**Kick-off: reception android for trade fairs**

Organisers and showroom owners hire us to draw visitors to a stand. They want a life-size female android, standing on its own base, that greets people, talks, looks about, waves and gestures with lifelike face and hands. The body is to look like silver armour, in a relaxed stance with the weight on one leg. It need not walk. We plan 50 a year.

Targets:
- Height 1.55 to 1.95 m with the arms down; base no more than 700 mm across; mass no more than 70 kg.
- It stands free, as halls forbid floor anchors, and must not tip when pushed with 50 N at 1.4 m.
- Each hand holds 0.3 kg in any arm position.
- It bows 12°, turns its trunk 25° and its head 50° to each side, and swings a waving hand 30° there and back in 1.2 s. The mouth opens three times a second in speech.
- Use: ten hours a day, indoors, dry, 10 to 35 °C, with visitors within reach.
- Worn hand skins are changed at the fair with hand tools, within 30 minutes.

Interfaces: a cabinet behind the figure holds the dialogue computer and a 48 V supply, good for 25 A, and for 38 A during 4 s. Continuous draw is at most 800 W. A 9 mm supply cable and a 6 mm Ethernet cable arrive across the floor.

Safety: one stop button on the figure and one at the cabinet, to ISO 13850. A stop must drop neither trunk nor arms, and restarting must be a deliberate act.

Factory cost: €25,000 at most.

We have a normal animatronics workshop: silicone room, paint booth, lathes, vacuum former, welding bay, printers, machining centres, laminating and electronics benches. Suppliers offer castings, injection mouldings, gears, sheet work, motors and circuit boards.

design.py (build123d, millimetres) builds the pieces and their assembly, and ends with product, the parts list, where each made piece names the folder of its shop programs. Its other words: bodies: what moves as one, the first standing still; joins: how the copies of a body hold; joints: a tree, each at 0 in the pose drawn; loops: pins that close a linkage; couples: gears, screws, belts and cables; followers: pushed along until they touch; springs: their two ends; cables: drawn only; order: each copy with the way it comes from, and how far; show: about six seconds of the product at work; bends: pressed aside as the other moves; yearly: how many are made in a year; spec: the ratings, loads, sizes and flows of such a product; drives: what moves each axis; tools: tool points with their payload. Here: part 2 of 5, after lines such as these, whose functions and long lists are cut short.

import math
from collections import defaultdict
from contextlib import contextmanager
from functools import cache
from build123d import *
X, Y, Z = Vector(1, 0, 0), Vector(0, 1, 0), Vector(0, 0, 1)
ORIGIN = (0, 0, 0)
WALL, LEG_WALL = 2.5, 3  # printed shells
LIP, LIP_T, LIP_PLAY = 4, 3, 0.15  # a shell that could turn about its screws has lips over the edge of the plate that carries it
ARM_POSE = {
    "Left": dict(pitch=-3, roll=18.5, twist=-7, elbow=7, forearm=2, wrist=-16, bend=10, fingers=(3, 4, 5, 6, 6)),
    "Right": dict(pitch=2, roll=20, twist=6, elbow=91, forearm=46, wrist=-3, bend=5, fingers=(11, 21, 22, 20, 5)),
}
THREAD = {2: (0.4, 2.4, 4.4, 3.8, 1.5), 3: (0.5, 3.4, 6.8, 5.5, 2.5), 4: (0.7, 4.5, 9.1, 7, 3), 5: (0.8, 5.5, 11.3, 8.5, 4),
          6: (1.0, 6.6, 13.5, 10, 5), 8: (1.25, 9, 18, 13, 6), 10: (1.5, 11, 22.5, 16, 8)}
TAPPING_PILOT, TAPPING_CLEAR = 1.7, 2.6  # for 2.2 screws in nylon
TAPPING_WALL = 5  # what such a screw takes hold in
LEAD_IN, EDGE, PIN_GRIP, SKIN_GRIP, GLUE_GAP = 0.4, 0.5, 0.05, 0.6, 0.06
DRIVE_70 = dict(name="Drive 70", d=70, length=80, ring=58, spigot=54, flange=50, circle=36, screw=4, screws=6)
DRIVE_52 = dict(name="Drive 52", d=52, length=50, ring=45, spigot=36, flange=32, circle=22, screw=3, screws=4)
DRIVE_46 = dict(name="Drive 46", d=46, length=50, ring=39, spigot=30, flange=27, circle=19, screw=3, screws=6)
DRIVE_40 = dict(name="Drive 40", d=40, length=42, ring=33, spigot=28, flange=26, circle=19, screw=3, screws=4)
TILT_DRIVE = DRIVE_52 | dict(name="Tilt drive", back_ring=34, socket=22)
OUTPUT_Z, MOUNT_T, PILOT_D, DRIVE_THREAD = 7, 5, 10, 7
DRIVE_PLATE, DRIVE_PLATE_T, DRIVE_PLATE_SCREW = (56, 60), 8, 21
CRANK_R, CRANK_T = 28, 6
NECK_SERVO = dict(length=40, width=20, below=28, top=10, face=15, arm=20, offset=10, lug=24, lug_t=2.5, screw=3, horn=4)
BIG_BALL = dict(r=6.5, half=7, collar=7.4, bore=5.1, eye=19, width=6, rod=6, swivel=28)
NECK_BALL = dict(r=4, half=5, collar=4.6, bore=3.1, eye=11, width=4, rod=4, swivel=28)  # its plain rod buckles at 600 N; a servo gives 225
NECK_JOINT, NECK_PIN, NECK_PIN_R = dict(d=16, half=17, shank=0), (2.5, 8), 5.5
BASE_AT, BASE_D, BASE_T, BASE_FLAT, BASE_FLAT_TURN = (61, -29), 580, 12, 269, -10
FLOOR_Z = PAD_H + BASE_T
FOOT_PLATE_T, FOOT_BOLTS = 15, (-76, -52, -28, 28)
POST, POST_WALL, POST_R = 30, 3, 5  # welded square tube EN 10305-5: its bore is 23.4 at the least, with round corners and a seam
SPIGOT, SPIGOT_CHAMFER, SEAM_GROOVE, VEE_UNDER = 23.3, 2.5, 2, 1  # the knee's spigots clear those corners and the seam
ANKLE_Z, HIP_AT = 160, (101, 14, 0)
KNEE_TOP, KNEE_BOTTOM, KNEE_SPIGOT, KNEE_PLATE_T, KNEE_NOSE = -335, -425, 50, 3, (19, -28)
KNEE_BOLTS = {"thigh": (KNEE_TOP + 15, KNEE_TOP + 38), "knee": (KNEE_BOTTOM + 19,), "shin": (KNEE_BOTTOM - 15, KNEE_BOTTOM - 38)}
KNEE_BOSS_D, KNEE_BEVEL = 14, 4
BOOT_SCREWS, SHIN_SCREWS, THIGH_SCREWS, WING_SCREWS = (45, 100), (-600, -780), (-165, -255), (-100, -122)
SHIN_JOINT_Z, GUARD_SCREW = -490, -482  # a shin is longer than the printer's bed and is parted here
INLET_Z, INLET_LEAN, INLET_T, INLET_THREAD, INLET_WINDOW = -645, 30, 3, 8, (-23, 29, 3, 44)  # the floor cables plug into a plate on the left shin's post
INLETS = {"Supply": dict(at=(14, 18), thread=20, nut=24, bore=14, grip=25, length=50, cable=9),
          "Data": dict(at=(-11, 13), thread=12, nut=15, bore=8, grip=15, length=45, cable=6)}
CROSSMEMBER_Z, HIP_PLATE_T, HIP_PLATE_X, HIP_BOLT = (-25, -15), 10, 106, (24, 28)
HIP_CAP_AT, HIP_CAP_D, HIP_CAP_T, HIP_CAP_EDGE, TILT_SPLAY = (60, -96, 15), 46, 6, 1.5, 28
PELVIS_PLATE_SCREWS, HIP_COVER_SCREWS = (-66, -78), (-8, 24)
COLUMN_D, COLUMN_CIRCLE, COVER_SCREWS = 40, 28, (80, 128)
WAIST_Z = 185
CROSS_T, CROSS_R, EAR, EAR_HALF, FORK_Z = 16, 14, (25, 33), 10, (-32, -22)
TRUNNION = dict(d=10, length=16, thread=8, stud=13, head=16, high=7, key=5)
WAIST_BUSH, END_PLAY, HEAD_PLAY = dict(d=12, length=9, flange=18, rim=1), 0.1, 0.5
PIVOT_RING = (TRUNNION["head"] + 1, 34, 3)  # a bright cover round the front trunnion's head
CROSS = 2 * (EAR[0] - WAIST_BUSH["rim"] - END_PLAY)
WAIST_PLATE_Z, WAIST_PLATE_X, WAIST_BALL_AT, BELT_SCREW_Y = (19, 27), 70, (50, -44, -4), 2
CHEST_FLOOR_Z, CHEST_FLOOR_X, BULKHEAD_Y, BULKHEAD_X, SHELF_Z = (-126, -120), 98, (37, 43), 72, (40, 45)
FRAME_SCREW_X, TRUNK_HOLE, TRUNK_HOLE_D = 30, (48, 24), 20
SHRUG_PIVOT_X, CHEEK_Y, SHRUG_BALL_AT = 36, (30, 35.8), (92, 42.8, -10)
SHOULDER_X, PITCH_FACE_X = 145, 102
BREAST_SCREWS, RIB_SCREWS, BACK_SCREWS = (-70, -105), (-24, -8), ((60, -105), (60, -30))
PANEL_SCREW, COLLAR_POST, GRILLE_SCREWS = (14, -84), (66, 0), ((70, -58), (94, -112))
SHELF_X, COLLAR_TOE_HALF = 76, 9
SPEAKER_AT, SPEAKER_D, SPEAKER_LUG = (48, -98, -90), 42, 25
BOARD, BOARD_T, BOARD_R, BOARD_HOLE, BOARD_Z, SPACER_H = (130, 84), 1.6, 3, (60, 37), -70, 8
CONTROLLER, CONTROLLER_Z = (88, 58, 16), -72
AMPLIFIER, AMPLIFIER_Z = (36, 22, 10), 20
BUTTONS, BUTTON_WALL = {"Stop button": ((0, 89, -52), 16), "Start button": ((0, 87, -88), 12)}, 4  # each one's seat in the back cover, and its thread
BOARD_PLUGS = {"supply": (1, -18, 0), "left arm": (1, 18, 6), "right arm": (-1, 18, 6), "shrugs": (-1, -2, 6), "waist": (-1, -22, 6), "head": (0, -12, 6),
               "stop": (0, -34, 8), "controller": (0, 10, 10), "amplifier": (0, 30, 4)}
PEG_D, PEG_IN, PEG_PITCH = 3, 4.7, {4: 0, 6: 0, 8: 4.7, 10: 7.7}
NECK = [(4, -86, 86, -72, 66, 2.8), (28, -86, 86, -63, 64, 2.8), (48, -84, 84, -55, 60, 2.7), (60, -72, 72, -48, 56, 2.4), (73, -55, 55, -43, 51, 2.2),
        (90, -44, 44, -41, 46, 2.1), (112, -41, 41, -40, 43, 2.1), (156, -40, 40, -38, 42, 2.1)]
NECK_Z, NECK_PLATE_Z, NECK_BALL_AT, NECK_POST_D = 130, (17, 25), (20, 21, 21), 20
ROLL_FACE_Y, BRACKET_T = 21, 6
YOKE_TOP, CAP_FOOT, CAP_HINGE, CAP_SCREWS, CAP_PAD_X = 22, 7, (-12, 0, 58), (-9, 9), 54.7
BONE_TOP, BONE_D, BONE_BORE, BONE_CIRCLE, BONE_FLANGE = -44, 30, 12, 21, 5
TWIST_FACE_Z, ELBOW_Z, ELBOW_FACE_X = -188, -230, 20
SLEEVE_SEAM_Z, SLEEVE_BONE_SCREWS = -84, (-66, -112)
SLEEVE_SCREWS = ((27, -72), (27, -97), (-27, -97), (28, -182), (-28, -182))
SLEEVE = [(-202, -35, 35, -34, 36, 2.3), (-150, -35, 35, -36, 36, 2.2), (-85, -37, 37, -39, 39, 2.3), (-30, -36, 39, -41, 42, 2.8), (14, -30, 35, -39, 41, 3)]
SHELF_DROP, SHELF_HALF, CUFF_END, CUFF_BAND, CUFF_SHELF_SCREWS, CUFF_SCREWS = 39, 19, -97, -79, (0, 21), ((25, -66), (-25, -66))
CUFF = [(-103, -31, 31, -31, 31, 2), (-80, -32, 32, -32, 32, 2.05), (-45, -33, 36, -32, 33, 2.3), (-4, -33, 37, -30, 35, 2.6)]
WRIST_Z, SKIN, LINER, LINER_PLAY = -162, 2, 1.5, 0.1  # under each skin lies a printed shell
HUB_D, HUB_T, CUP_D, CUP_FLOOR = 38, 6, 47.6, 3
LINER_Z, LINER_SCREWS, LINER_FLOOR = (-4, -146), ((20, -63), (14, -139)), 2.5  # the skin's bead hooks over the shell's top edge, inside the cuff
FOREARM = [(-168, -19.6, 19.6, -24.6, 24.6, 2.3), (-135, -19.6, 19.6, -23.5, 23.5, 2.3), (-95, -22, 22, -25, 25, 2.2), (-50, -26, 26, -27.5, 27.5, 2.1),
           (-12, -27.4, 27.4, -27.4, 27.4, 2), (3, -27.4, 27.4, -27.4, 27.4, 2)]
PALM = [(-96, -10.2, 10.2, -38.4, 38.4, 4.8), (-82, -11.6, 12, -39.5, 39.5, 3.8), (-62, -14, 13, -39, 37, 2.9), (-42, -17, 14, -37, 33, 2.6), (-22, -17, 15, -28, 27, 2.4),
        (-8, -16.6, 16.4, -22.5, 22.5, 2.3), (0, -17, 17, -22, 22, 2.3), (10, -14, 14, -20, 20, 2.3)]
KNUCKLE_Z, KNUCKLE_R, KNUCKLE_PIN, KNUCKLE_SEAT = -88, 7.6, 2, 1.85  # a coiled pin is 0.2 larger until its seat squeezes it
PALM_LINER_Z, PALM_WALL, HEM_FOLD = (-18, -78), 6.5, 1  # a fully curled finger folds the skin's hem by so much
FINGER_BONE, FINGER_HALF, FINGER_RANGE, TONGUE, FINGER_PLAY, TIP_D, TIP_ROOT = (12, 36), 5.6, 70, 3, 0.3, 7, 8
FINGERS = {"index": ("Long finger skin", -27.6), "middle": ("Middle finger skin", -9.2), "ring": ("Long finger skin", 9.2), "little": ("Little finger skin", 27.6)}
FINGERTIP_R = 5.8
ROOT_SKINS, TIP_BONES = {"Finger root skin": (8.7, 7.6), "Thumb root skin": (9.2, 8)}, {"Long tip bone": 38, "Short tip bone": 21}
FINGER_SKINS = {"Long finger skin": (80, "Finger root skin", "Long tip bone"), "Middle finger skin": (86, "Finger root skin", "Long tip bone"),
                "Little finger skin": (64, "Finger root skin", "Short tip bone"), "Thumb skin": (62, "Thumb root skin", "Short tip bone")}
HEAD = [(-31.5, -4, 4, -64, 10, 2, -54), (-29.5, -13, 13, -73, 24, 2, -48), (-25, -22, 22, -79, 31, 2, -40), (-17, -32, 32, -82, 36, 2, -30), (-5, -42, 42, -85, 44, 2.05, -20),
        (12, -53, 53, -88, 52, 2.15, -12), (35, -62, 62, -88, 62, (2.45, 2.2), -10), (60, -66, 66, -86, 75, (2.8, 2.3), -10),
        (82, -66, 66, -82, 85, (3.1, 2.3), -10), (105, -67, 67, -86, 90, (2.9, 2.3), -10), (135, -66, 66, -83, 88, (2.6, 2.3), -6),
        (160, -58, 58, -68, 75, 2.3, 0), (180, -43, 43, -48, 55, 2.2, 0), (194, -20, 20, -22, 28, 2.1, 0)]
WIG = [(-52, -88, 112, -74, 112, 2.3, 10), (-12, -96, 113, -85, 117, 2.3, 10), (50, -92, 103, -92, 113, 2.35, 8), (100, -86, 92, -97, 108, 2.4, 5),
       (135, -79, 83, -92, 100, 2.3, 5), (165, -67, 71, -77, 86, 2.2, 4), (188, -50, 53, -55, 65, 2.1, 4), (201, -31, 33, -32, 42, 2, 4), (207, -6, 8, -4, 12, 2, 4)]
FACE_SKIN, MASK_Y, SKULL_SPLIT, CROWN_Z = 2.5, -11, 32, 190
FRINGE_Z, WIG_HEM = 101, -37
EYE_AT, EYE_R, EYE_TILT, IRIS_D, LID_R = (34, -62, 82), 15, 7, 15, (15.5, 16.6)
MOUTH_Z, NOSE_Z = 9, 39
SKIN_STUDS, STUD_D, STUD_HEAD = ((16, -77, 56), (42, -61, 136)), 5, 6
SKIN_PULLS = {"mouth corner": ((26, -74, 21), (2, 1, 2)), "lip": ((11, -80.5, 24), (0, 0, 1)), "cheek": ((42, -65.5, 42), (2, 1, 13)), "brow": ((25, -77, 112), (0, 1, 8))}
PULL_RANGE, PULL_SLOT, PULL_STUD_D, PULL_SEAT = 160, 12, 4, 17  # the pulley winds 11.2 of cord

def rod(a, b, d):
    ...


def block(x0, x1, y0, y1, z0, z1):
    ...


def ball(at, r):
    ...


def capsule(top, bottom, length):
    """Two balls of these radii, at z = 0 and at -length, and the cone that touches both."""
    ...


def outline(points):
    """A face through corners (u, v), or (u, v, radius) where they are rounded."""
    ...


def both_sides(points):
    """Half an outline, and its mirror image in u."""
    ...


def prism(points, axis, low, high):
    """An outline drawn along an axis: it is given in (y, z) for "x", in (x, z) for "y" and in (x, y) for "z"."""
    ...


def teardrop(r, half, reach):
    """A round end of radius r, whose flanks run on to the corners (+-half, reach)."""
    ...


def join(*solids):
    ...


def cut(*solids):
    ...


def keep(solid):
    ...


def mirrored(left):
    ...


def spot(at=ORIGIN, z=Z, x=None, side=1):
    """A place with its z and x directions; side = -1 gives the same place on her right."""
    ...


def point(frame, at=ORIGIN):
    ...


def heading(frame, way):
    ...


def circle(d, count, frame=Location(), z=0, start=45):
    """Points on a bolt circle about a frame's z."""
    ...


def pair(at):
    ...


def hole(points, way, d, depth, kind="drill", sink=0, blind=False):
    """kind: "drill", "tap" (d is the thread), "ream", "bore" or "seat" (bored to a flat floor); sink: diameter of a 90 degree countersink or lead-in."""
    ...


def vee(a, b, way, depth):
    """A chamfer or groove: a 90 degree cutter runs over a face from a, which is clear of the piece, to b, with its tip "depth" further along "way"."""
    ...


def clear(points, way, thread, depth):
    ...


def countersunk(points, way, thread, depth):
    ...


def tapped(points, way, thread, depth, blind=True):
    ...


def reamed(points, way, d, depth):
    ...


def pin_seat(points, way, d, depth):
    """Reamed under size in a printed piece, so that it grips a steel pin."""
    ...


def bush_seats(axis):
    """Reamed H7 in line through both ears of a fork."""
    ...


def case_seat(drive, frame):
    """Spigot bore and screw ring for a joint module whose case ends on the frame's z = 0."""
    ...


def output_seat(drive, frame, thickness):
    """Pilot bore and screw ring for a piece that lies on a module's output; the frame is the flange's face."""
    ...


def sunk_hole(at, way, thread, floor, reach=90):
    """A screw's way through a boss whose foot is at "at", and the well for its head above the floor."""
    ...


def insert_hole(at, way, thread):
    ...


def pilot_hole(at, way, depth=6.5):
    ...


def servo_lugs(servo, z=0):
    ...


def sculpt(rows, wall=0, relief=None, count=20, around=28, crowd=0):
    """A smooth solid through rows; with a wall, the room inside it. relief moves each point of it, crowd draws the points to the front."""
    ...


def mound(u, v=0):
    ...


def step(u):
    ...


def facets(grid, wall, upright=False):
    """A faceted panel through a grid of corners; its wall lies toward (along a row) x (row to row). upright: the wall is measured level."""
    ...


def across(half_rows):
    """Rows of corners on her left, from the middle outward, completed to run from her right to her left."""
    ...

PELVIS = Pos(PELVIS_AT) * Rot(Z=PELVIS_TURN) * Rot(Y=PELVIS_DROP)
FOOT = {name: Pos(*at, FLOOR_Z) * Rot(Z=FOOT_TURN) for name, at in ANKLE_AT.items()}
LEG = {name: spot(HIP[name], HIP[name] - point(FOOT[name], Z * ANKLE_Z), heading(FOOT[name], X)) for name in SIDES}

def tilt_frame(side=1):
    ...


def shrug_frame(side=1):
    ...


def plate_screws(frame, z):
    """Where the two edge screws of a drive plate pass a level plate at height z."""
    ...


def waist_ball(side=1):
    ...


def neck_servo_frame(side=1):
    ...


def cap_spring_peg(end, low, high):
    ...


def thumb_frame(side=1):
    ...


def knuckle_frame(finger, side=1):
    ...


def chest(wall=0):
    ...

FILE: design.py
def make_under_panel():
    rows = across([[(44, -124, -138), (84, -113, -130), (108, -76, -130)], [(41, -122, -178), (53, -110, -175), (105, -77, -136)], [(39, -113, -186), (54, -101, -182), (102, -74, -140)]])
    top = CHEST_FLOOR_Z[0]
    with BuildPart() as panel:
        join(facets(rows, WALL))
        join(prism(both_sides([(43, -122.5), (64, -116), (64, -100)]), "z", -141, -138.5))
        # a tongue under the chest floor
        join(prism([(-104, -139), (-96, top), (PANEL_SCREW[1] + 6, top), (PANEL_SCREW[1] + 6, top - 11), (-102, -140.5)], "x", -PANEL_SCREW[0] - 6, PANEL_SCREW[0] + 6))
        cut(*(insert_hole(at, -Z, 3) for at in pair((*PANEL_SCREW, top))))
    return panel.part


@cache
def make_left_rib_panel():
    feet = [Vector(CHEST_FLOOR_X, y, sum(CHEST_FLOOR_Z) / 2) for y in RIB_SCREWS]
    with BuildPart() as panel:
        join(chest())
        keep(prism([(-31, -72, 4), (-31, -129, 6), (18, -160, 12), (36, -152), (36, -66, 4), (0, -82, 40)], "x", 60, 140))
        cut(chest(WALL).cut(*(rod(at, at + X * 50, 10) for at in feet)))
        cut(*(sunk_hole(at, X, 3, 4) for at in feet))
    return panel.part


def make_right_rib_panel():
    return mirrored(make_left_rib_panel())


def make_back_cover():
    edge = both_sides([(70, -164, 20), (130, -146), (130, -68), (76, -50, 12), (76, 42, 10)])
    feet = [p for x, z in BACK_SCREWS for p in pair((x, BULKHEAD_Y[1], z))]
    seats = [(Vector(at), thread) for at, thread in BUTTONS.values()]
    with BuildPart() as cover:
        join(chest())
        keep(prism(edge, "y", 38, 120))
        cut(chest(WALL).cut(*(rod(at, at + Y * 70, 12) for at in feet), *(rod(at - Y * BUTTON_WALL, at + Y * 6, 2 * d) for at, d in seats)))
        cut(*(sunk_hole(at, Y, 4, 4) for at in feet), *(rod(at - Y * 9, at + Y, d + 0.2).fuse(rod(at, at + Y * 6, 1.6 * d)) for at, d in seats))
        cut(*(prism([(s * 12, h, 1.9), (s * 48, h, 1.9), (s * 48, h + 4, 1.9), (s * 12, h + 4, 1.9)], "y", 60, 120) for s in (1, -1) for h in (-130, -121, -112, -6, 3, 12)))
    return cover.part


@cache
def make_left_collar_plate():
    rows = [[(48, -64, 46), (105, -46, 46)], [(62, -20, 85), (105, -25, 67)], [(60, 30, 86), (105, 22, 67)], [(56, 66, 52), (105, 50, 48)]]
    foot = Vector(*COLLAR_POST, SHELF_Z[1])
    window = [(9, 9, 2), (50, 5, 2), (50, 15, 2), (19, 30, 2)]
    half, end = COLLAR_TOE_HALF, SHELF_X + LIP_T
    toe = prism([(foot.X, -4.5), (SHELF_X, -half), (end, -half, 1), (end, half, 1), (SHELF_X, half), (foot.X, 4.5)], "z", foot.Z - LIP, foot.Z + LIP_T)
    with BuildPart() as collar:
        join(facets([row[::-1] for row in rows], 3.5))
        join(rod(foot, foot + Z * 36, 10))
        join(toe - block(0, SHELF_X, -half, half, *SHELF_Z))  # it is buttoned through the neck's skin and hooks over the shelf's edge
        cut(sunk_hole(foot, Z, 3, 5))
        slope = Plane(rows[0][0], x_dir=Vector(rows[0][1]) - Vector(rows[0][0]), z_dir=(Vector(rows[0][1]) - Vector(rows[0][0])).cross(Vector(rows[1][0]) - Vector(rows[0][0])))
        cut(prism(window, "z", -2.2, 6).moved(Location(slope)))
    return collar.part


def make_right_collar_plate():
    return mirrored(make_left_collar_plate())


# ======================================================================== arm shells

@cache
def make_left_shoulder_cap():
    front = [[(-16, -40, 18), (-14, -15, 77)], [(-3, -46, 12), (-7, -16, 75)], [(33, -47, -3), (51, -20, 21)], [(55, -29, -42), (63, -15, -42)]]
    rows = [[*row, *((x, -y, z) for x, y, z in reversed(row))] for row in front]
    hinge = Vector(CAP_HINGE)
    with BuildPart() as cap:
        join(facets(rows, WALL))
        for s in (1, -1):  # hinge lugs, each with a peg for the spring
            join(prism([(hinge.X - 1, 75), (hinge.X - 6, hinge.Z - 6, 4), (hinge.X + 6, hinge.Z - 6, 4), (7, 60.5), (-7, 73.5)], "y", s * 9.5, s * 14), cap_spring_peg(1, s * 7, s * 10))
        join(prism([(61.2, -40), (CAP_PAD_X, -40, 2), (CAP_PAD_X, -32, 2), (58.4, -24)], "y", -8, -3))  # it rides on the sleeve
        cut(rod(hinge - Y * 50, hinge + Y * 50, 4.3))
    return cap.part


def make_right_shoulder_cap():
    return mirrored(make_left_shoulder_cap())


def screwed_halves(outer, room, screws, front, extra=()):
    """Half of a two-piece sleeve, with wells for the screws in front and their pilot holes behind."""
    way = -Y if front else Y
    with BuildPart() as half:
        join(outer)
        keep(block(-60, 60, 0, way.Y * 60, -250, 50))
        cut(room.cut(*(rod((x, -60, z), (x, 60, z), 7.5) for x, z in screws), *extra))
        for x, z in screws:
            cut(rod((x, 1, z), (x, -3, z), TAPPING_CLEAR).fuse(rod((x, -3, z), (x, -60, z), 4.8)) if front else pilot_hole((x, 0, z), Y, 8))
    return half.part


@cache
def sleeve_half(front):
    edge = prism([(-45, -194), (45, -194), (45, -12), (22, 4, 10), (-3, 2, 8), (-14, -44, 20), (-45, -56)], "y", -60, 60)
    facet = lambda inward: prism([(-50, -127 + inward), (-50, -215), (-5, -215 + inward)], "x", -50, 50)
    saddles = [] if front else [rod((0, 10, z), (0, 60, z), 11).cut(rod(ORIGIN, Z * -200, BONE_D)) for z in SLEEVE_BONE_SCREWS]
    with BuildPart() as sleeve:
        join(screwed_halves(sculpt(SLEEVE, count=14) & edge, sculpt(SLEEVE, WALL, count=14), SLEEVE_SCREWS, front, [facet(6)] if front else saddles))
        cut(block(-50, 50, -50, 50, SLEEVE_SEAM_Z - 1, SLEEVE_SEAM_Z + 1).cut(sculpt(SLEEVE, 1.2, count=14)))
        if front:  # the arch in which the twist flange shows
            cut(facet(0), prism(both_sides([(20, -200), (17, -163, 16)]), "y", -50, -10), rod(Z * -130, Z * -200, DRIVE_46["d"] + 2))
        else:
            cut(*(sunk_hole((0, BONE_D / 2, z), Y, 3, 4).fuse(rod((0, 8, z), (0, 16, z), THREAD[3][1])) for z in SLEEVE_BONE_SCREWS))
    return sleeve.part


def make_left_sleeve_front():
    return sleeve_half(True)


def make_right_sleeve_front():
    return mirrored(sleeve_half(True))


def make_left_sleeve_rear():
    return sleeve_half(False)


def make_right_sleeve_rear():
    return mirrored(sleeve_half(False))


@cache
def cuff_half(front):
    edge = prism([(-45, CUFF_END), (45, CUFF_END), (45, -10), (29, -10), (20, -30, 15), (-12, -40, 30), (-27, -60, 8), (-45, -60)], "x", -50, 50)
    feet = [] if front else [Vector(x, SHELF_HALF, BRACKET_T / 2 - SHELF_DROP) for x in CUFF_SHELF_SCREWS]
    with BuildPart() as cuff:
        join(screwed_halves(sculpt(CUFF, count=10) & edge, sculpt(CUFF, WALL, count=10), CUFF_SCREWS, front, [rod(at, at + Y * 40, 9) for at in feet]))
        cut(block(-50, 50, -50, 50, CUFF_BAND - 0.8, CUFF_BAND + 0.8).cut(sculpt(CUFF, 1, count=10)))
        cut(rod(Z * (0.3 - SHELF_DROP), Z * -90, DRIVE_40["d"] + 1))
        cut(block(ELBOW_FACE_X, 50, -SHELF_HALF - 0.5 * front, SHELF_HALF, -SHELF_DROP - 0.5, 0), *(sunk_hole(at, Y, 3, 4) for at in feet))
    return cuff.part


def make_left_cuff_front():
    return cuff_half(True)


def make_right_cuff_front():
    return mirrored(cuff_half(True))


def make_left_cuff_rear():
    return cuff_half(False)


def make_right_cuff_rear():
    return mirrored(cuff_half(False))


# ======================================================================== silicone skins
# Each has an outside and a core, which its mould takes too. The glove is moulded in parts that lap at wrist and knuckles,
# so that its cores draw, and the face is parted from the neck

def feathered(p):
    """The forearm's skin thins where it laps over the hand's."""
    k = 1 - 0.05 * step((WRIST_Z + 10 - p.Z) / 9)
    return Vector(p.X * k, p.Y * k, p.Z)


def forearm_skin_forms():
    bead = rod(Z * (LINER_Z[0] + 0.2), Z * 5, 60) - rod(Z * -5, Z * 5, CUP_D - SKIN_GRIP)
    return sculpt(FOREARM, 0, feathered, 14) & block(-40, 40, -40, 40, WRIST_Z - 1, -1), sculpt(FOREARM, SKIN, count=14) - bead


def skin(outside, core):
    with BuildPart() as piece:
        join(outside)
        cut(core)
    return piece.part


def make_forearm_skin():
    return skin(*forearm_skin_forms())


def palm_relief(p):
    """The ball of the thumb."""
    swell = 7 * mound((p.Y + 30) / 16, (p.Z + 36) / 18) * step(-p.X / 6)
    return Vector(p.X - swell * 0.7, p.Y - swell * 0.7, p.Z)


def palm_skin_forms(wall=SKIN):
    r = ROOT_SKINS["Thumb root skin"][0] + LINER_PLAY
    thumb = capsule(r, r - 0.2, 30).moved(thumb_frame() * Rot(Y=ARM_POSE["Left"]["fingers"][-1]))
    hem = prism([(-30, 7), (30, 7), (30, KNUCKLE_Z - 10), (-30, KNUCKLE_Z + 9)], "y", -60, 60)
    hood, hollow = (capsule(r + t, 1.5 + t, 30).moved(Rot(X=180)) for t in (LINER, -0.1))  # it laps over the thumb's knuckle
    hood &= prism([(20, 40), (-20, 40), (-20, -7), (20, 0)], "y", -20, 20)
    crease = capsule(*(size - HEM_FOLD for size in ROOT_SKINS["Finger root skin"]), FINGER_BONE[1])
    creases = [crease.moved(knuckle_frame(finger) * Rot(Y=FINGER_RANGE)) for finger in FINGERS]
    outside = (sculpt(PALM, 0, palm_relief, 20, 36) & hem).fuse(hood.moved(thumb_frame())).cut(thumb, *creases)
    half = ROOT_SKINS["Thumb root skin"][0] - HEM_FOLD
    sweep = prism([(-half, half, 6), (-half, -half, 6), (20, -half), (20, half)], "z", -30, -2)
    outside = outside.cut(sweep.moved(thumb_frame() * Rot(Y=FINGER_RANGE)))
    return outside, sculpt(PALM, wall, palm_relief, 20, 36).fuse(hollow.moved(thumb_frame()))


@cache
def make_left_palm_skin():
    return skin(*palm_skin_forms())


def make_right_palm_skin():
    return mirrored(make_left_palm_skin())


def root_skin_forms(name):
    """From knuckle to middle joint. Its ends are balls, over which the palm's and the tip's skins lap at any curl."""
    d, length = FINGER_BONE
    lips = prism([(14, 7.5), (-14, 0), (-14, 1.5 - length), (14, -10 - length)], "y", -20, 20)
    core = ball(ORIGIN, KNUCKLE_R + LINER_PLAY).fuse(rod(ORIGIN, Z * -length, d - SKIN_GRIP), ball(Z * -length, d / 2 + LINER_PLAY), rod(ORIGIN, Z * 14, 2 * KNUCKLE_R - 1))
    half = TONGUE / 2 + FINGER_PLAY
    slits = [block(-10, 0, -half, half, low, high) for low, high in ((-1, 5), (-5 - length, 1.2 - length))]  # for the tongues at full curl
    return capsule(*ROOT_SKINS[name], length) & lips, core.fuse(*slits)


def make_finger_root_skin():
    return skin(*root_skin_forms("Finger root skin"))


def make_thumb_root_skin():
    return skin(*root_skin_forms("Thumb root skin"))


def finger_skin_forms(name):
    """A fingertip hangs along -z from the middle joint."""
    whole, root, bone = FINGER_SKINS[name]
    length, joint = whole - FINGER_BONE[1], ROOT_SKINS[root][1] + LINER_PLAY
    tip = capsule(joint + 0.4, FINGERTIP_R, length - FINGERTIP_R) & prism([(10, -1.5), (-10, -4), (-10, -60), (10, -60)], "y", -20, 20)
    return tip, ball(ORIGIN, joint).fuse(finger_shank(TIP_BONES[bone], -SKIN_GRIP))


def finger_shank(length, play=0):
    """It tapers to a knob, behind which the skin closes."""
    r = (TIP_D + play) / 2
    section = [(0, 0), (r, 0), (r, -TIP_ROOT), (r - 1, 2.5 - length), (r - 0.6, 2 - length), (r - 0.6, 1.2 - length), (r - 1.5, -length), (0, -length)]
    return Solid.revolve(Plane.XZ * outline(section), 360, Axis.Z)


def make_long_finger_skin():
    return skin(*finger_skin_forms("Long finger skin"))


def make_middle_finger_skin():
    return skin(*finger_skin_forms("Middle finger skin"))


def make_little_finger_skin():
    return skin(*finger_skin_forms("Little finger skin"))


def make_thumb_skin():
    return skin(*finger_skin_forms("Thumb skin"))


def neck_relief(p):
    """The pit between the collar bones, and the two neck muscles."""
    if p.Y > 0:
        return p
    x = abs(p.X)
    return Vector(p.X, p.Y + 2.5 * mound(x / 11, (p.Z - 52) / 12) - 1.8 * mound((x - 12 - (p.Z - 55) * 0.3) / 8, (p.Z - 80) / 30), p.Z)


def neck_skin_forms():
    hem = prism([(-90, 8), (-50, 8), (-47, SHELF_Z[1]), (90, SHELF_Z[1]), (90, 150), (-90, 150)], "x", -100, 100)
    posts = [rod(at, at + Z * 50, 10 - SKIN_GRIP) for at in pair((*COLLAR_POST, 30))]
    return (sculpt(NECK, 0, neck_relief, 22, 40) & hem).cut(*posts), sculpt(NECK, WALL, neck_relief, 22, 40)


def make_neck_skin():
    return skin(*neck_skin_forms())


def face_relief(p):
    """Nose, lips, chin, cheeks and brows."""
    if p.Y > -30:
        return p
    x, z = abs(p.X), p.Z
    down = min(max((88 - z) / (88 - NOSE_Z), 0), 1)
    nose = (1.5 + 15.5 * down**1.7) * mound(x / (8 + 2 * down)) * step((z - NOSE_Z + 5.5) / 4) * step((98 - z) / 10)
    wings = 2 * mound(x / 7, (z - NOSE_Z - 1) / 6) + 6 * mound((x - 11) / 5.5, (z - NOSE_Z + 2) / 5.5)
    bow = 4.6 + 1.4 * mound((x - 5.5) / 4) - 0.009 * x * x
    lips = (5.5 * mound((z - MOUTH_Z - bow) / 4.2) + 6.2 * mound((z - MOUTH_Z + 6 - 0.009 * x * x) / 5)) * mound((x / 17) ** 1.4)
    muzzle = 1.5 * mound(x / 22, (z - 19) / 12)
    chin = 3 * mound(x / 15, (z + 18) / 10)
    cheeks = 4.5 * mound((x - 35) / 19, (z - 50) / 20)
    brows = 1.5 * mound((x - 33) / 20, (z - 102) / 7)
    lids = 2 * mound((x - EYE_AT[0] - 7) / 12, (z - EYE_AT[2]) / 11)
    return Vector(p.X, p.Y - nose - wings - lips - muzzle - chin - cheeks - brows - lids, z)


@cache
def head(wall):
    return sculpt(HEAD, wall, None, 34, 36, 0.3)


def almond(shrink_top=0, shrink=0):
    """An eye's opening, about the eye's centre, drawn forward."""
    half, up, down = 16.5 - 2.5 * shrink, 9.2 - shrink_top, 6.8 - shrink
    edges = [Edge.make_three_point_arc((-half, 0), (0, up), (half, 0)), Edge.make_three_point_arc((half, 0), (0, -down), (-half, 0))]
    return prism(Face(Wire(edges)), "y", -40, -2)


def eye_place(side):
    return Pos(side * EYE_AT[0], *EYE_AT[1:]) * Rot(Y=-side * EYE_TILT)


def skin_studs(d):
    """Moulded on the inside of the face, they are buttoned through the skull."""
    return [rod(at, at - Y * 40, d) for stud in SKIN_STUDS for at in pair(stud)]


def face_skin_forms():
    mouth = Face(Wire([Edge.make_three_point_arc((-20, MOUTH_Z), (0, MOUTH_Z + 0.5), (20, MOUTH_Z)), Edge.make_three_point_arc((20, MOUTH_Z), (0, MOUTH_Z - 0.7), (-20, MOUTH_Z))]))
    # the mask ends under the wig at the head's widest line, and is open round the throat
    behind = block(-100, 100, MASK_Y, 120, -70, 220).fuse(prism(both_sides([(44, 30), (44, -44, 42)]), "z", -60, 24))
    heads = [rod(at + Y * 0.5, at - Y * 1.5, STUD_HEAD) for stud in SKIN_STUDS for at in pair(stud)]
    necks = [at for stud, _ in SKIN_PULLS.values() for at in pair(stud)]
    heads += [rod(at + Y * 0.8, at + Y * 2.8, STUD_HEAD - 0.6) for at in necks]
    with BuildPart() as outside:
        join(sculpt(HEAD, 0, face_relief, 84, 64, 0.68))
        keep(block(-90, 90, -130, MASK_Y + 2, -31.2, 170))
        cut(prism(mouth, "y", -120, -60))
        for s in (1, -1):
            cut(almond().moved(eye_place(s)))
            cut(ball(eye_place(s).position, LID_R[1] + 0.5))
            cut(ball((s * 6.5, -97, NOSE_Z - 8), 3))
    return outside.part, head(FACE_SKIN).cut(*skin_studs(STUD_D), *(rod(at + Y, at - Y * 20, PULL_STUD_D) for at in necks)).cut(*heads).fuse(behind)


def make_face_skin():
    return skin(*face_skin_forms())


def make_lashes():
    with BuildPart() as lashes:
        join(ball(ORIGIN, LID_R[1] + 5.4) - ball(ORIGIN, LID_R[1] + 0.5))
        keep(almond())
        cut(almond(2.8, 0.9))
    return lashes.part


def strands(p):
    turn = math.atan2(p.X, 5 - p.Y)
    swell = 1 + 0.004 * (math.cos(17 * turn) + 0.7 * math.cos(23 * turn + 1))
    return Vector(p.X * swell, 5 + (p.Y - 5) * swell, p.Z)


def make_wig():
    lining = [(-56, -74, 84, -70, 95, 2.6, -10), (40, -70, 71, -89, 93, 2.8, -10), (100, -69.5, 69.5, -92, 92.5, (3, 2.3), -10),
              *((z, x0 - 2, x1 + 2, y0 - 2.5, y1 + 2.5, n, mid) for z, x0, x1, y0, y1, n, mid in HEAD[10:])]
    with BuildPart() as wig:
        join(sculpt(WIG, 0, strands, 13, 80))
        cut(sculpt(lining, count=12, around=20) & block(-120, 120, -120, 120, -60, CROWN_Z))
        cut(prism(both_sides([(68, -60), (61, 30, 100), (58, FRINGE_Z - 3, 8), (25, FRINGE_Z, 60)]), "y", -130, -20))
        cut(prism([(-130, WIG_HEM - 3), (0, WIG_HEM), (130, WIG_HEM + 6), (130, -60), (-130, -60)], "x", -130, 130))
    return wig.part


# ======================================================================== stand (steel and aluminium)

def make_base_plate():
    with BuildPart() as base:
        with BuildSketch():
            with Locations(BASE_AT):
                Circle(BASE_D / 2)
            with Locations(Pos(BASE_AT) * Rot(Z=BASE_FLAT_TURN) * Pos(Y=BASE_FLAT + 50)):
                Rectangle(BASE_D, 100, mode=Mode.SUBTRACT)
        extrude(amount=BASE_T)
        countersunk([point(foot, (0, y, -FLOOR_Z)) for foot in FOOT.values() for y in FOOT_BOLTS], Z, 10, BASE_T)
    return base.part


def make_foot_plate():
    with BuildPart() as plate:
        extrude(outline(both_sides([(11, -89, 8), (23, -50, 40), (23, 16, 20), (13, 39, 8)])), FOOT_PLATE_T, Z)
        tapped([(0, y, FOOT_PLATE_T) for y in FOOT_BOLTS], -Z, 10, FOOT_PLATE_T, blind=False)
    return plate.part


def post(low, high, along_x=(), along_y=(), slant=None):
    """Square tube from low to high, with cross holes (z, thread); slant is a plane whose upper side is sawn off."""
    with BuildPart() as tube:
        with BuildSketch(Plane.XY.offset(low)):
            RectangleRounded(POST, POST, POST_R)
            RectangleRounded(POST - 2 * POST_WALL, POST - 2 * POST_WALL, POST_R - POST_WALL, mode=Mode.SUBTRACT)
        extrude(amount=high - low)
        if slant:
            split(bisect_by=slant, keep=Keep.BOTTOM)
        for z, thread in along_x:
            clear([(POST / 2, 0, z)], -X, thread, POST)
        for z in along_y:
            clear([(0, POST / 2, z)], -Y, 4, POST)
    return tube.part


def post_slant(name, end):
    """The plane in which a leg's post meets the ankle stub or the hip plate."""
    face = LEG[name].inverse() * (FOOT[name] * Pos(Z=ANKLE_Z) * Rot(X=180) if end == "ankle" else PELVIS * Pos(Z=CROSSMEMBER_Z[0] - HIP_PLATE_T))
    way = heading(face, Z)
    return Plane(Z * (face.position.dot(way) / way.Z), z_dir=way)


def make_ankle_stub():
    return post(FOOT_PLATE_T, ANKLE_Z, along_y=BOOT_SCREWS)


def shin_post(name):
    return post(-900, KNEE_BOTTOM, [(z, 6) for z in KNEE_BOLTS["shin"]], (GUARD_SCREW, *SHIN_SCREWS), post_slant(name, "ankle"))


def thigh_post(name):
    return post(KNEE_TOP, 0, [(z, 6) for z in KNEE_BOLTS["thigh"]] + [(z, 4) for z in WING_SCREWS], THIGH_SCREWS, post_slant(name, "hip"))


def make_left_shin_post():
    return shin_post("Left")


def make_right_shin_post():
    return shin_post("Right")


def make_left_thigh_post():
    return thigh_post("Left")


def make_right_thigh_post():
    return thigh_post("Right")


def make_inlet_plate():
    """Its two ears are welded to the sides of the post."""
    half = POST / 2
    with BuildPart() as plate:
        join(prism([(-half, 0), (-half, -12), (-20, -12, 2), (-20, 22, 9), (-1, 22.5), (4, 31.5, 9), (28, 31.5, 13), (28, 4, 6), (20, -12, 2), (half, -12), (half, 0)], "z", -INLET_T, 0))
        for size in INLETS.values():
            hole([size["at"]], -Z, size["thread"] + 0.4, INLET_T)
    return plate.part


def knee_bolts(x):
    return [Vector(x, 0, z) for zs in KNEE_BOLTS.values() for z in zs]


def make_knee_block():
    half, top, bottom = SPIGOT / 2, KNEE_TOP, KNEE_BOTTOM
    # the nose stops short of each tube, for the cutter's radius
    profile = [(half, top + KNEE_SPIGOT, 3), (-half, top + KNEE_SPIGOT, 3), (-half, top - 6.5, 6.2), (-43, top - 6.5, 4), (-51, -384, 10),
               (-43, bottom + 6.5, 4), (-half, bottom + 6.5, 6.2), (-half, bottom - KNEE_SPIGOT, 3), (half, bottom - KNEE_SPIGOT, 3)]
    with BuildPart() as knee:
        join(prism(profile, "x", -KNEE_NOSE[0], KNEE_NOSE[0]))
        boss = [rod((-POST / 2, 0, z), (POST / 2, 0, z), KNEE_BOSS_D) for z in KNEE_BOLTS["knee"]]
        add([block(s * half, s * 30, KNEE_NOSE[1], 30, -500, -250).cut(*boss) for s in (1, -1)], mode=Mode.SUBTRACT)
        for s in (1, -1):
            for y, z in ((-41, top + 6), (-40, bottom - 6)):
                vee((s * KNEE_NOSE[0], y, z), (s * KNEE_NOSE[0], -51, -384), X * -s, KNEE_BEVEL)
        for root, tip in ((top - 1, top + KNEE_SPIGOT + 4), (bottom + 1, bottom - KNEE_SPIGOT - 4)):
            for s in (1, -1):
                for y in (half + VEE_UNDER, -half - VEE_UNDER):
                    vee((s * half, y, tip), (s * half, y, root), X * -s, SPIGOT_CHAMFER + VEE_UNDER)
            vee((half, 0, tip), (half, 0, root), -X, SEAM_GROOVE)
        clear(knee_bolts(POST / 2), -X, 6, POST)
    return knee.part


def make_knee_plate():
    top, bottom = KNEE_BOLTS["thigh"][1] + 11, KNEE_BOLTS["shin"][1] - 11
    waist = [(-13, -346, 6), (-27, -362, 4), (-27, -398, 4), (-13, -412, 6)]
    heel = [(13, -420, 6), (30, -404, 4), (30, -368, 4), (13, -350, 6)]
    with BuildPart() as plate:
        extrude(Plane.YZ * outline([(13, top, 8), (-13, top, 8), *waist, (-13, bottom, 8), (13, bottom, 8), *heel]), KNEE_PLATE_T, X)
        clear(knee_bolts(KNEE_PLATE_T), -X, 6, KNEE_PLATE_T)
    return plate.part


def hip_bolts(x=0, y=0, z=0):
    return [Vector(x + u * HIP_BOLT[0], y + v * HIP_BOLT[1], z) for u in (1, -1) for v in (1, -1)]


def make_hip_plate():
    with BuildPart() as plate:
        with BuildSketch():
            RectangleRounded(2 * HIP_BOLT[0] + 20, 2 * HIP_BOLT[1] + 20, 10)
        extrude(amount=HIP_PLATE_T)
        tapped(hip_bolts(z=HIP_PLATE_T), -Z, 8, HIP_PLATE_T, blind=False)
        hole([(0, 0, HIP_PLATE_T)], -Z, 8, HIP_PLATE_T)  # vents the weld
    return plate.part


# ======================================================================== pelvis and waist (steel and aluminium)

def make_crossmember():
    low, high = CROSSMEMBER_Z
    t = high - low
    with BuildPart() as member:
        join(prism(both_sides([(12, -85, 6), (22, -66, 10), (68, -40, 10), (74, -24, 10), (140, -24, 10), (140, 52, 10)]), "z", low, high))
        hole([(*TRUNK_HOLE, high)], -Z, TRUNK_HOLE_D, t)
        clear([p for s in (1, -1) for p in hip_bolts(s * HIP_PLATE_X, HIP_AT[1], high)], -Z, 8, t)
        countersunk([p for s in (1, -1) for p in plate_screws(tilt_frame(s), low)] + [(0, y, low) for y in PELVIS_PLATE_SCREWS], Z, 4, t)
        countersunk(circle(COLUMN_CIRCLE, 4, z=low), Z, 5, t)
        tapped([p for y in HIP_COVER_SCREWS for p in pair((HIP_PLATE_X, y, high))], -Z, 4, t, blind=False)
    return member.part


def make_drive_plate():
    """Holds a 52 module at waist, shrug and shoulder."""
    back = MOUNT_T - DRIVE_PLATE_T
    with BuildPart() as plate:
        with BuildSketch(Plane.XY.offset(back)):
            RectangleRounded(*DRIVE_PLATE, 2)
        extrude(amount=DRIVE_PLATE_T)
        with BuildSketch(Plane.XY.offset(back)):
            Circle(DRIVE_52["d"] / 2 + 0.2)
        extrude(amount=-back, mode=Mode.SUBTRACT)
        case_seat(DRIVE_52, Location())
        for s in (1, -1):
            tapped(pair((DRIVE_PLATE_SCREW, s * DRIVE_PLATE[1] / 2, MOUNT_T - DRIVE_PLATE_T / 2)), Y * -s, 4, 8)
    return plate.part

def make_crank():
    with BuildPart() as crank:
        extrude(Rot(Z=-90) * teardrop(DRIVE_52["flange"] / 2 + 1, 6, CRANK_R + 7), CRANK_T, Z)
        output_seat(DRIVE_52, Location(), CRANK_T)
        tapped([(CRANK_R, 0, CRANK_T)], -Z, 5, CRANK_T, blind=False)
    return crank.part


def hip_cap_screws(z):
    return circle(TILT_DRIVE["back_ring"], 2, z=z)


def make_pivot_ring():
    bore, d, thickness = PIVOT_RING
    with BuildPart() as ring:
        with BuildSketch():
            Circle(d / 2)
            Circle(bore / 2, mode=Mode.SUBTRACT)
        extrude(amount=thickness)
    return ring.part


def make_hip_cap():
    r = HIP_CAP_D / 2
    with BuildPart() as cap:
        revolve(Plane.XZ * outline([(0, 0), (r, 0), (r, HIP_CAP_T - HIP_CAP_EDGE), (r - HIP_CAP_EDGE, HIP_CAP_T), (0, HIP_CAP_T)]), Axis.Z)
        countersunk(hip_cap_screws(HIP_CAP_T), -Z, 3, HIP_CAP_T)
    return cap.part


def tube(d, bore, low, high, edge=EDGE):
    """The section of a turned sleeve, with its ends chamfered."""
    return [(bore / 2, low), (d / 2 - edge, low), (d / 2, low + edge), (d / 2, high - edge), (d / 2 - edge, high), (bore / 2, high)]


def make_waist_column():
    low, high = CROSSMEMBER_Z[1], WAIST_Z + FORK_Z[0]
    with BuildPart() as column:
        revolve(Plane.XZ * outline(tube(COLUMN_D, 0, low, high)), Axis.Z)
        tapped(circle(COLUMN_CIRCLE, 4, z=low), Z, 5, 12)
        tapped(circle(COLUMN_CIRCLE, 4, z=high), -Z, 5, 12)
        clear([(0, COLUMN_D / 2, z) for z in COVER_SCREWS], -Y, 4, COLUMN_D)
    return column.part


def make_waist_fork():
    low, high = FORK_Z
    with BuildPart() as fork:
        with BuildSketch(Plane.XY.offset(low)):
            RectangleRounded(2 * EAR[1], COLUMN_D, 5)
        extrude(amount=high - low)
        with BuildSketch(Plane.XY.offset(high)):
            with Locations(*pair((sum(EAR) / 2, 0, 0))):
                Rectangle(EAR[1] - EAR[0], 2 * EAR_HALF)
        extrude(amount=EAR_HALF - high)
        countersunk(circle(COLUMN_CIRCLE, 4, z=high), -Z, 5, high - low)
        bush_seats(X)
    return fork.part


def make_waist_cross():
    seat = EAR[1] + HEAD_PLAY - TRUNNION["length"]
    with BuildPart() as cross:
        with BuildSketch(Plane.XY.offset(-CROSS_T / 2)):
            RectangleRounded(CROSS, CROSS, CROSS_R)
        extrude(amount=CROSS_T)
        for way in (X, -X, Y, -Y):
            tapped([way * (CROSS / 2)], -way, TRUNNION["thread"], CROSS / 2, blind=False)
            hole([way * (CROSS / 2)], -way, TRUNNION["d"], CROSS / 2 - seat, "seat", TRUNNION["d"] + 2 * LEAD_IN)
    return cross.part


def make_waist_plate():
    low, high = WAIST_PLATE_Z
    foot = -BIG_BALL["half"]
    with BuildPart() as plate:
        join(prism(both_sides([(30, -50, 10), (WAIST_PLATE_X, -24, 10), (WAIST_PLATE_X, 7, 2), (36, 7, 7), (36, 40, 10)]), "z", low, high))
        with BuildSketch(Plane.XY.offset(-EAR_HALF)):
            with Locations((0, sum(EAR) / 2), (0, -sum(EAR) / 2)):
                Rectangle(2 * EAR_HALF, EAR[1] - EAR[0])
            for s in (1, -1):
                lug = point(waist_ball(s), Z * (foot - 4))
                with Locations(Pos(lug.X, lug.Y) * Rot(Z=s * TILT_SPLAY)):
                    Rectangle(14, 8)
        extrude(amount=EAR_HALF + low)
        clear(circle(DRIVE_70["ring"], 4, z=low), Z, 4, high - low)
        bush_seats(Y)
        for s in (1, -1):
            tapped([point(waist_ball(s), Z * foot)], heading(waist_ball(s), -Z), 5, 8, blind=False)
            tapped([(s * WAIST_PLATE_X, BELT_SCREW_Y, (low + high) / 2)], X * -s, 3, 8)
    return plate.part


# ======================================================================== chest frame (aluminium)

def make_chest_floor():
    low, high = CHEST_FLOOR_Z
    t = high - low
    with BuildPart() as floor:
        join(prism(both_sides([(40, -92, 6), (CHEST_FLOOR_X, -34, 6), (CHEST_FLOOR_X, 6, 3), (74, 6, 4), (74, 47, 4)]), "z", low, high))
        output_seat(DRIVE_70, Pos(Z=low), t)
        hole([(*TRUNK_HOLE, high)], -Z, TRUNK_HOLE_D, t)
        countersunk([p for s in (1, -1) for p in plate_screws(shrug_frame(s), high)], -Z, 4, t)
        countersunk(frame_screws(low), Z, 4, t)
        clear(pair((*PANEL_SCREW, high)), -Z, 3, t)
        for s in (1, -1):
            tapped([(s * CHEST_FLOOR_X, y, (low + high) / 2) for y in RIB_SCREWS], X * -s, 3, 7)
    return floor.part


def frame_screws(z, sides=(1, -1)):
    return [p for s in sides for p in pair((FRAME_SCREW_X, s * sum(BULKHEAD_Y) / 2, z))]


def module_lugs(size, y, z):
    return pair((size[0] / 2 + 5, y, z))


def board_screws(y):
    return [p for s in (1, -1) for p in pair((BOARD_HOLE[0], y, BOARD_Z + s * BOARD_HOLE[1]))]


def bulkhead(s):
    """The plain plate of a bulkhead, with the threads in its edges."""
    low, high = CHEST_FLOOR_Z[1], SHELF_Z[0]
    edge = both_sides([(BULKHEAD_X, low, 2), (BULKHEAD_X, -22, 8), (50, 0, 10), (50, high, 2)])
    join(prism(edge, "y", *sorted(s * y for y in BULKHEAD_Y)))
    tapped(frame_screws(low, [s]), Z, 4, 8)
    tapped(frame_screws(high, [s]), -Z, 4, 8)


def make_front_bulkhead():
    near, far = BULKHEAD_Y
    with BuildPart() as plate:
        bulkhead(-1)
        cut(prism(both_sides([(16, -26, 6), (16, 22, 6)]), "y", -far, -near))
        tapped(pair((SHRUG_PIVOT_X, -near, 0)), -Y, 6, far - near, blind=False)
        tapped(board_screws(-near) + module_lugs(CONTROLLER, -near, CONTROLLER_Z), -Y, 3, far - near, blind=False)
        for s in (1, -1):
            tapped([(s * BULKHEAD_X, -(near + far) / 2, z) for z in BREAST_SCREWS], X * -s, 3, 7)
    return plate.part


def make_rear_bulkhead():
    near, far = BULKHEAD_Y
    half, wide, middle = NECK_SERVO["length"] / 2 + 0.4, NECK_SERVO["width"] / 2 + 0.4, -NECK_SERVO["offset"]
    with BuildPart() as plate:
        bulkhead(1)
        cut(prism(both_sides([(16, -86, 6), (16, -8, 6)]), "y", near, far))
        for s in (1, -1):
            cut(block(middle - half, middle + half, -wide, wide, near - far, 0).moved(neck_servo_frame(s)))
            tapped([point(neck_servo_frame(s), at) for at in servo_lugs(NECK_SERVO)], Y, 3, far - near, blind=False)
        reamed(pair((SHRUG_PIVOT_X, far, 0)), -Y, 8, far - near)
        tapped([p for x, z in BACK_SCREWS for p in pair((x, near, z))], Y, 4, far - near, blind=False)
        tapped(module_lugs(AMPLIFIER, near, AMPLIFIER_Z), Y, 3, far - near, blind=False)
    return plate.part


def cheek_screws(y):
    return [Vector(PITCH_FACE_X + MOUNT_T - DRIVE_PLATE_T / 2 - SHRUG_PIVOT_X, y, s * DRIVE_PLATE_SCREW) for s in (1, -1)]


def make_shoulder_cheek():
    """A side of the shoulder carriage, about its pivot. Turned over, it serves the other side, so both rod threads are cut."""
    t, reach = CHEEK_Y[1] - CHEEK_Y[0], PITCH_FACE_X + MOUNT_T - SHRUG_PIVOT_X
    with BuildPart() as cheek:
        extrude(Plane.XZ * Rot(Z=-90) * teardrop(11, DRIVE_PLATE[0] / 2, reach + 1.5), t, Y)
        reamed([Y * t], -Y, 10, t)
        countersunk(cheek_screws(t), -Y, 4, t)
        tapped([(SHRUG_BALL_AT[0] - SHRUG_PIVOT_X, t, s * SHRUG_BALL_AT[2]) for s in (1, -1)], -Y, 5, t, blind=False)
    return cheek.part


def make_neck_shelf():
    low, high = SHELF_Z
    with BuildPart() as shelf:
        join(prism(both_sides([(50, -44, 6), (SHELF_X, -14, 10), (SHELF_X, 14, 10), (50, 58, 10)]), "z", low, high))
        cut(prism(both_sides([(33, 11, 4), (33, 31, 4)]), "z", low, high))
        countersunk(frame_screws(high), -Z, 4, high - low)
        clear([Z * high], -Z, 5, high - low)
        hole([(NECK_PIN_R, 0, high)], -Z, NECK_PIN[0], high - low)
        tapped(pair((*COLLAR_POST, high)), -Z, 3, high - low, blind=False)
    return shelf.part


def neck_pin_hole(at, way):
    hole([at], way, NECK_PIN[0], NECK_PIN[1] / 2 + 0.5, blind=True)


def make_neck_post():
    low, high = SHELF_Z[1], NECK_Z - NECK_JOINT["half"]
    with BuildPart() as neck:
        revolve(Plane.XZ * outline(tube(NECK_POST_D, THREAD[5][1], low, high)), Axis.Z)
        neck_pin_hole((NECK_PIN_R, 0, low), Z)
        neck_pin_hole((NECK_PIN_R, 0, high), -Z)
    return neck.part


def make_neck_plate():
    low, high = NECK_PLATE_Z
    x, y, z = NECK_BALL_AT
    back = y - NECK_BALL["half"]
    with BuildPart() as plate:
        join(prism(both_sides([(18, -19, 8), (x + 5, back, 1)]), "z", low, high))
        countersunk([Z * high], -Z, 5, high - low)
        neck_pin_hole((0, NECK_PIN_R, low), Z)
        clear(circle(DRIVE_40["ring"], 4, z=high), -Z, 3, high - low)
        tapped(pair((x, back, z)), -Y, 3, 7)
    return plate.part


def make_speaker_baffle():
    x, y, z = SPEAKER_AT
    floor = CHEST_FLOOR_Z[1]
    with BuildPart() as baffle:
        join(prism(both_sides([(70, floor), (70, -59, 14)]), "y", y, y + TAPPING_WALL))
        join(block(-24, 24, y, PANEL_SCREW[1] + 7, floor, floor + 4))
        cut(*(rod(at - Y, at + Y * 6, SPEAKER_D - 4) for at in pair(SPEAKER_AT)))
        cut(*(pilot_hole(at + Z * s * SPEAKER_LUG, Y) for at in pair(SPEAKER_AT) for s in (1, -1)))
        cut(*(rod(at - Z, at + Z * 5, THREAD[3][1]) for at in pair((*PANEL_SCREW, floor))))
    return baffle.part


def make_power_board():
    with BuildPart() as board:
        with BuildSketch():
            RectangleRounded(*BOARD, BOARD_R)
            with GridLocations(2 * BOARD_HOLE[0], 2 * BOARD_HOLE[1], 2, 2):
                Circle(1.6, mode=Mode.SUBTRACT)
            for edge, along, poles in BOARD_PLUGS.values():
                for u in {along + s * PEG_PITCH[poles] / 2 for s in (1, -1) if poles}:
                    with Locations((edge * (BOARD[0] / 2 - PEG_IN), u) if edge else (u, BOARD[1] / 2 - PEG_IN)):
                        Circle(PEG_D / 2, mode=Mode.SUBTRACT)
        extrude(amount=BOARD_T)
    return board.part


# ======================================================================== arm frame (aluminium, black anodised)

PITCH_FLANGE_X = PITCH_FACE_X + OUTPUT_Z - SHOULDER_X
ROLL_FLANGE_Y = ROLL_FACE_Y + OUTPUT_Z
TWIST_FLANGE_Z = TWIST_FACE_Z - OUTPUT_Z - ELBOW_Z
ELBOW_FLANGE_X = ELBOW_FACE_X + OUTPUT_Z


def make_shoulder_yoke():
    x = PITCH_FLANGE_X
    with BuildPart() as yoke:
        extrude(Plane.XZ.offset(-ROLL_FACE_Y) * Rot(Z=90) * teardrop(DRIVE_52["d"] / 2 + 2, YOKE_TOP, -x - BRACKET_T), MOUNT_T, Y)
        add(block(x, x + BRACKET_T, -17, ROLL_FACE_Y + MOUNT_T, -YOKE_TOP, YOKE_TOP))
        case_seat(DRIVE_52, spot(Y * ROLL_FACE_Y, Y))
        output_seat(DRIVE_52, spot(X * x, X), BRACKET_T)
        for s in (1, -1):  # turned over, it serves the right arm
            tapped([(x + BRACKET_T / 2, y, s * YOKE_TOP) for y in CAP_SCREWS], Z * -s, 3, 6)
    return yoke.part


def make_cap_bracket():
    x, hinge = PITCH_FLANGE_X, Vector(CAP_HINGE)
    with BuildPart() as bracket:
        join(block(x, x + 9, CAP_SCREWS[0] - 5, CAP_SCREWS[1] + 5, YOKE_TOP, YOKE_TOP + CAP_FOOT))
        join(prism([(x + 0.5, YOKE_TOP + 5), (x + 9, YOKE_TOP + 5), (hinge.X + 4, hinge.Z - 5), (hinge.X - 3, hinge.Z + 5), (x + 0.5, 44, 8)], "y", -5, 3))
        join(rod(hinge - Y * 9, hinge + Y * 3, 13), cap_spring_peg(-1, 2, 6))
        cut(*(rod((x + BRACKET_T / 2, y, 0), (x + BRACKET_T / 2, y, 30), THREAD[3][1]) for y in CAP_SCREWS))
        pin_seat([hinge - Y * 9], Y, 4, 12)
    return bracket.part


def make_shoulder_link():
    r = DRIVE_52["flange"] / 2 + 1
    with BuildPart() as link:
        extrude(Plane.XZ.offset(-ROLL_FLANGE_Y) * teardrop(r, r, BONE_TOP), BRACKET_T, Y)
        add(block(-r, r, -r, ROLL_FLANGE_Y, BONE_TOP, BONE_TOP + BRACKET_T))
        output_seat(DRIVE_52, spot(Y * ROLL_FLANGE_Y, Y), BRACKET_T)
        countersunk(circle(BONE_CIRCLE, 4, z=BONE_TOP + BRACKET_T), -Z, 4, BRACKET_T)
    return link.part


def make_arm_bone():
    low, r, flange = TWIST_FACE_Z + DRIVE_46["length"], BONE_D / 2, DRIVE_46["d"] / 2
    top = low + BONE_FLANGE
    with BuildPart() as bone:
        revolve(Plane.XZ * outline([(BONE_BORE / 2, low), (flange, low), (flange, top - EDGE), (flange - EDGE, top), (r, top), (r, BONE_TOP - EDGE), (r - EDGE, BONE_TOP), (BONE_BORE / 2, BONE_TOP)]), Axis.Z)
        tapped(circle(BONE_CIRCLE, 4, z=BONE_TOP), -Z, 4, 9)
        clear(circle(DRIVE_46["ring"], 4, z=top), -Z, 3, BONE_FLANGE)
        tapped([(0, r, z) for z in SLEEVE_BONE_SCREWS], -Y, 3, r - BONE_BORE / 2 + 1, blind=False)
    return bone.part


def make_elbow_bracket():
    top, half = TWIST_FLANGE_Z, 16
    with BuildPart() as bracket:
        extrude(Plane.YZ.offset(ELBOW_FACE_X) * teardrop(DRIVE_46["d"] / 2 + 2, half, top - BRACKET_T), MOUNT_T, X)
        add(block(-half, ELBOW_FACE_X + MOUNT_T, -half, half, top - BRACKET_T, top))
        case_seat(DRIVE_46, spot(X * ELBOW_FACE_X, X))
        output_seat(DRIVE_46, spot(Z * top, -Z), BRACKET_T)
    return bracket.part


def make_forearm_bracket():
    top = BRACKET_T - SHELF_DROP
    with BuildPart() as bracket:
        extrude(Plane.YZ.offset(ELBOW_FLANGE_X) * teardrop(16, SHELF_HALF, top), MOUNT_T, X)
        add(block(-SHELF_HALF, ELBOW_FLANGE_X + MOUNT_T, -SHELF_HALF, SHELF_HALF, -SHELF_DROP, top))
        output_seat(DRIVE_46, spot(X * ELBOW_FLANGE_X, X), MOUNT_T)
        countersunk(circle(DRIVE_40["ring"], 4, z=top), -Z, 3, BRACKET_T)
        for s in (1, -1):  # turned round, it serves the right arm
            tapped([(x, s * SHELF_HALF, top - BRACKET_T / 2) for x in CUFF_SHELF_SCREWS], Y * -s, 3, 7)
    return bracket.part


# ======================================================================== forearm and hand (printed nylon on an aluminium hub)

def joint_shank(joint, play=0):
    """The shank of a small universal joint; it is square where it carries torque."""
    r, low, high = (0.6 * joint["d"] + play) / 2, joint["half"] - play, joint["half"] + joint["shank"] + 3 * play
    return block(-r, r, -r, r, low, high) if joint.get("square") else rod(Z * low, Z * high, 2 * r)


def joint_socket(joint, way):
    """Room for a shank and its glue."""
    return joint_shank(joint, 0.1).moved(spot(ORIGIN, way))


def hub_screws(d):
    """Four radial screws hold the forearm on its hub: where each enters a diameter, and its way in."""
    return [(way * (d / 2) - Z * (HUB_T / 2), -way) for way in (X, Y, -X, -Y)]


def make_forearm_hub():
    with BuildPart() as hub:
        revolve(Plane.XZ * outline(tube(HUB_D, 0, -HUB_T, 0)), Axis.Z)
        output_seat(DRIVE_40, Rot(X=180), HUB_T)
        for at, way in hub_screws(HUB_D):
            tapped([at], way, 3, 7)
    return hub.part
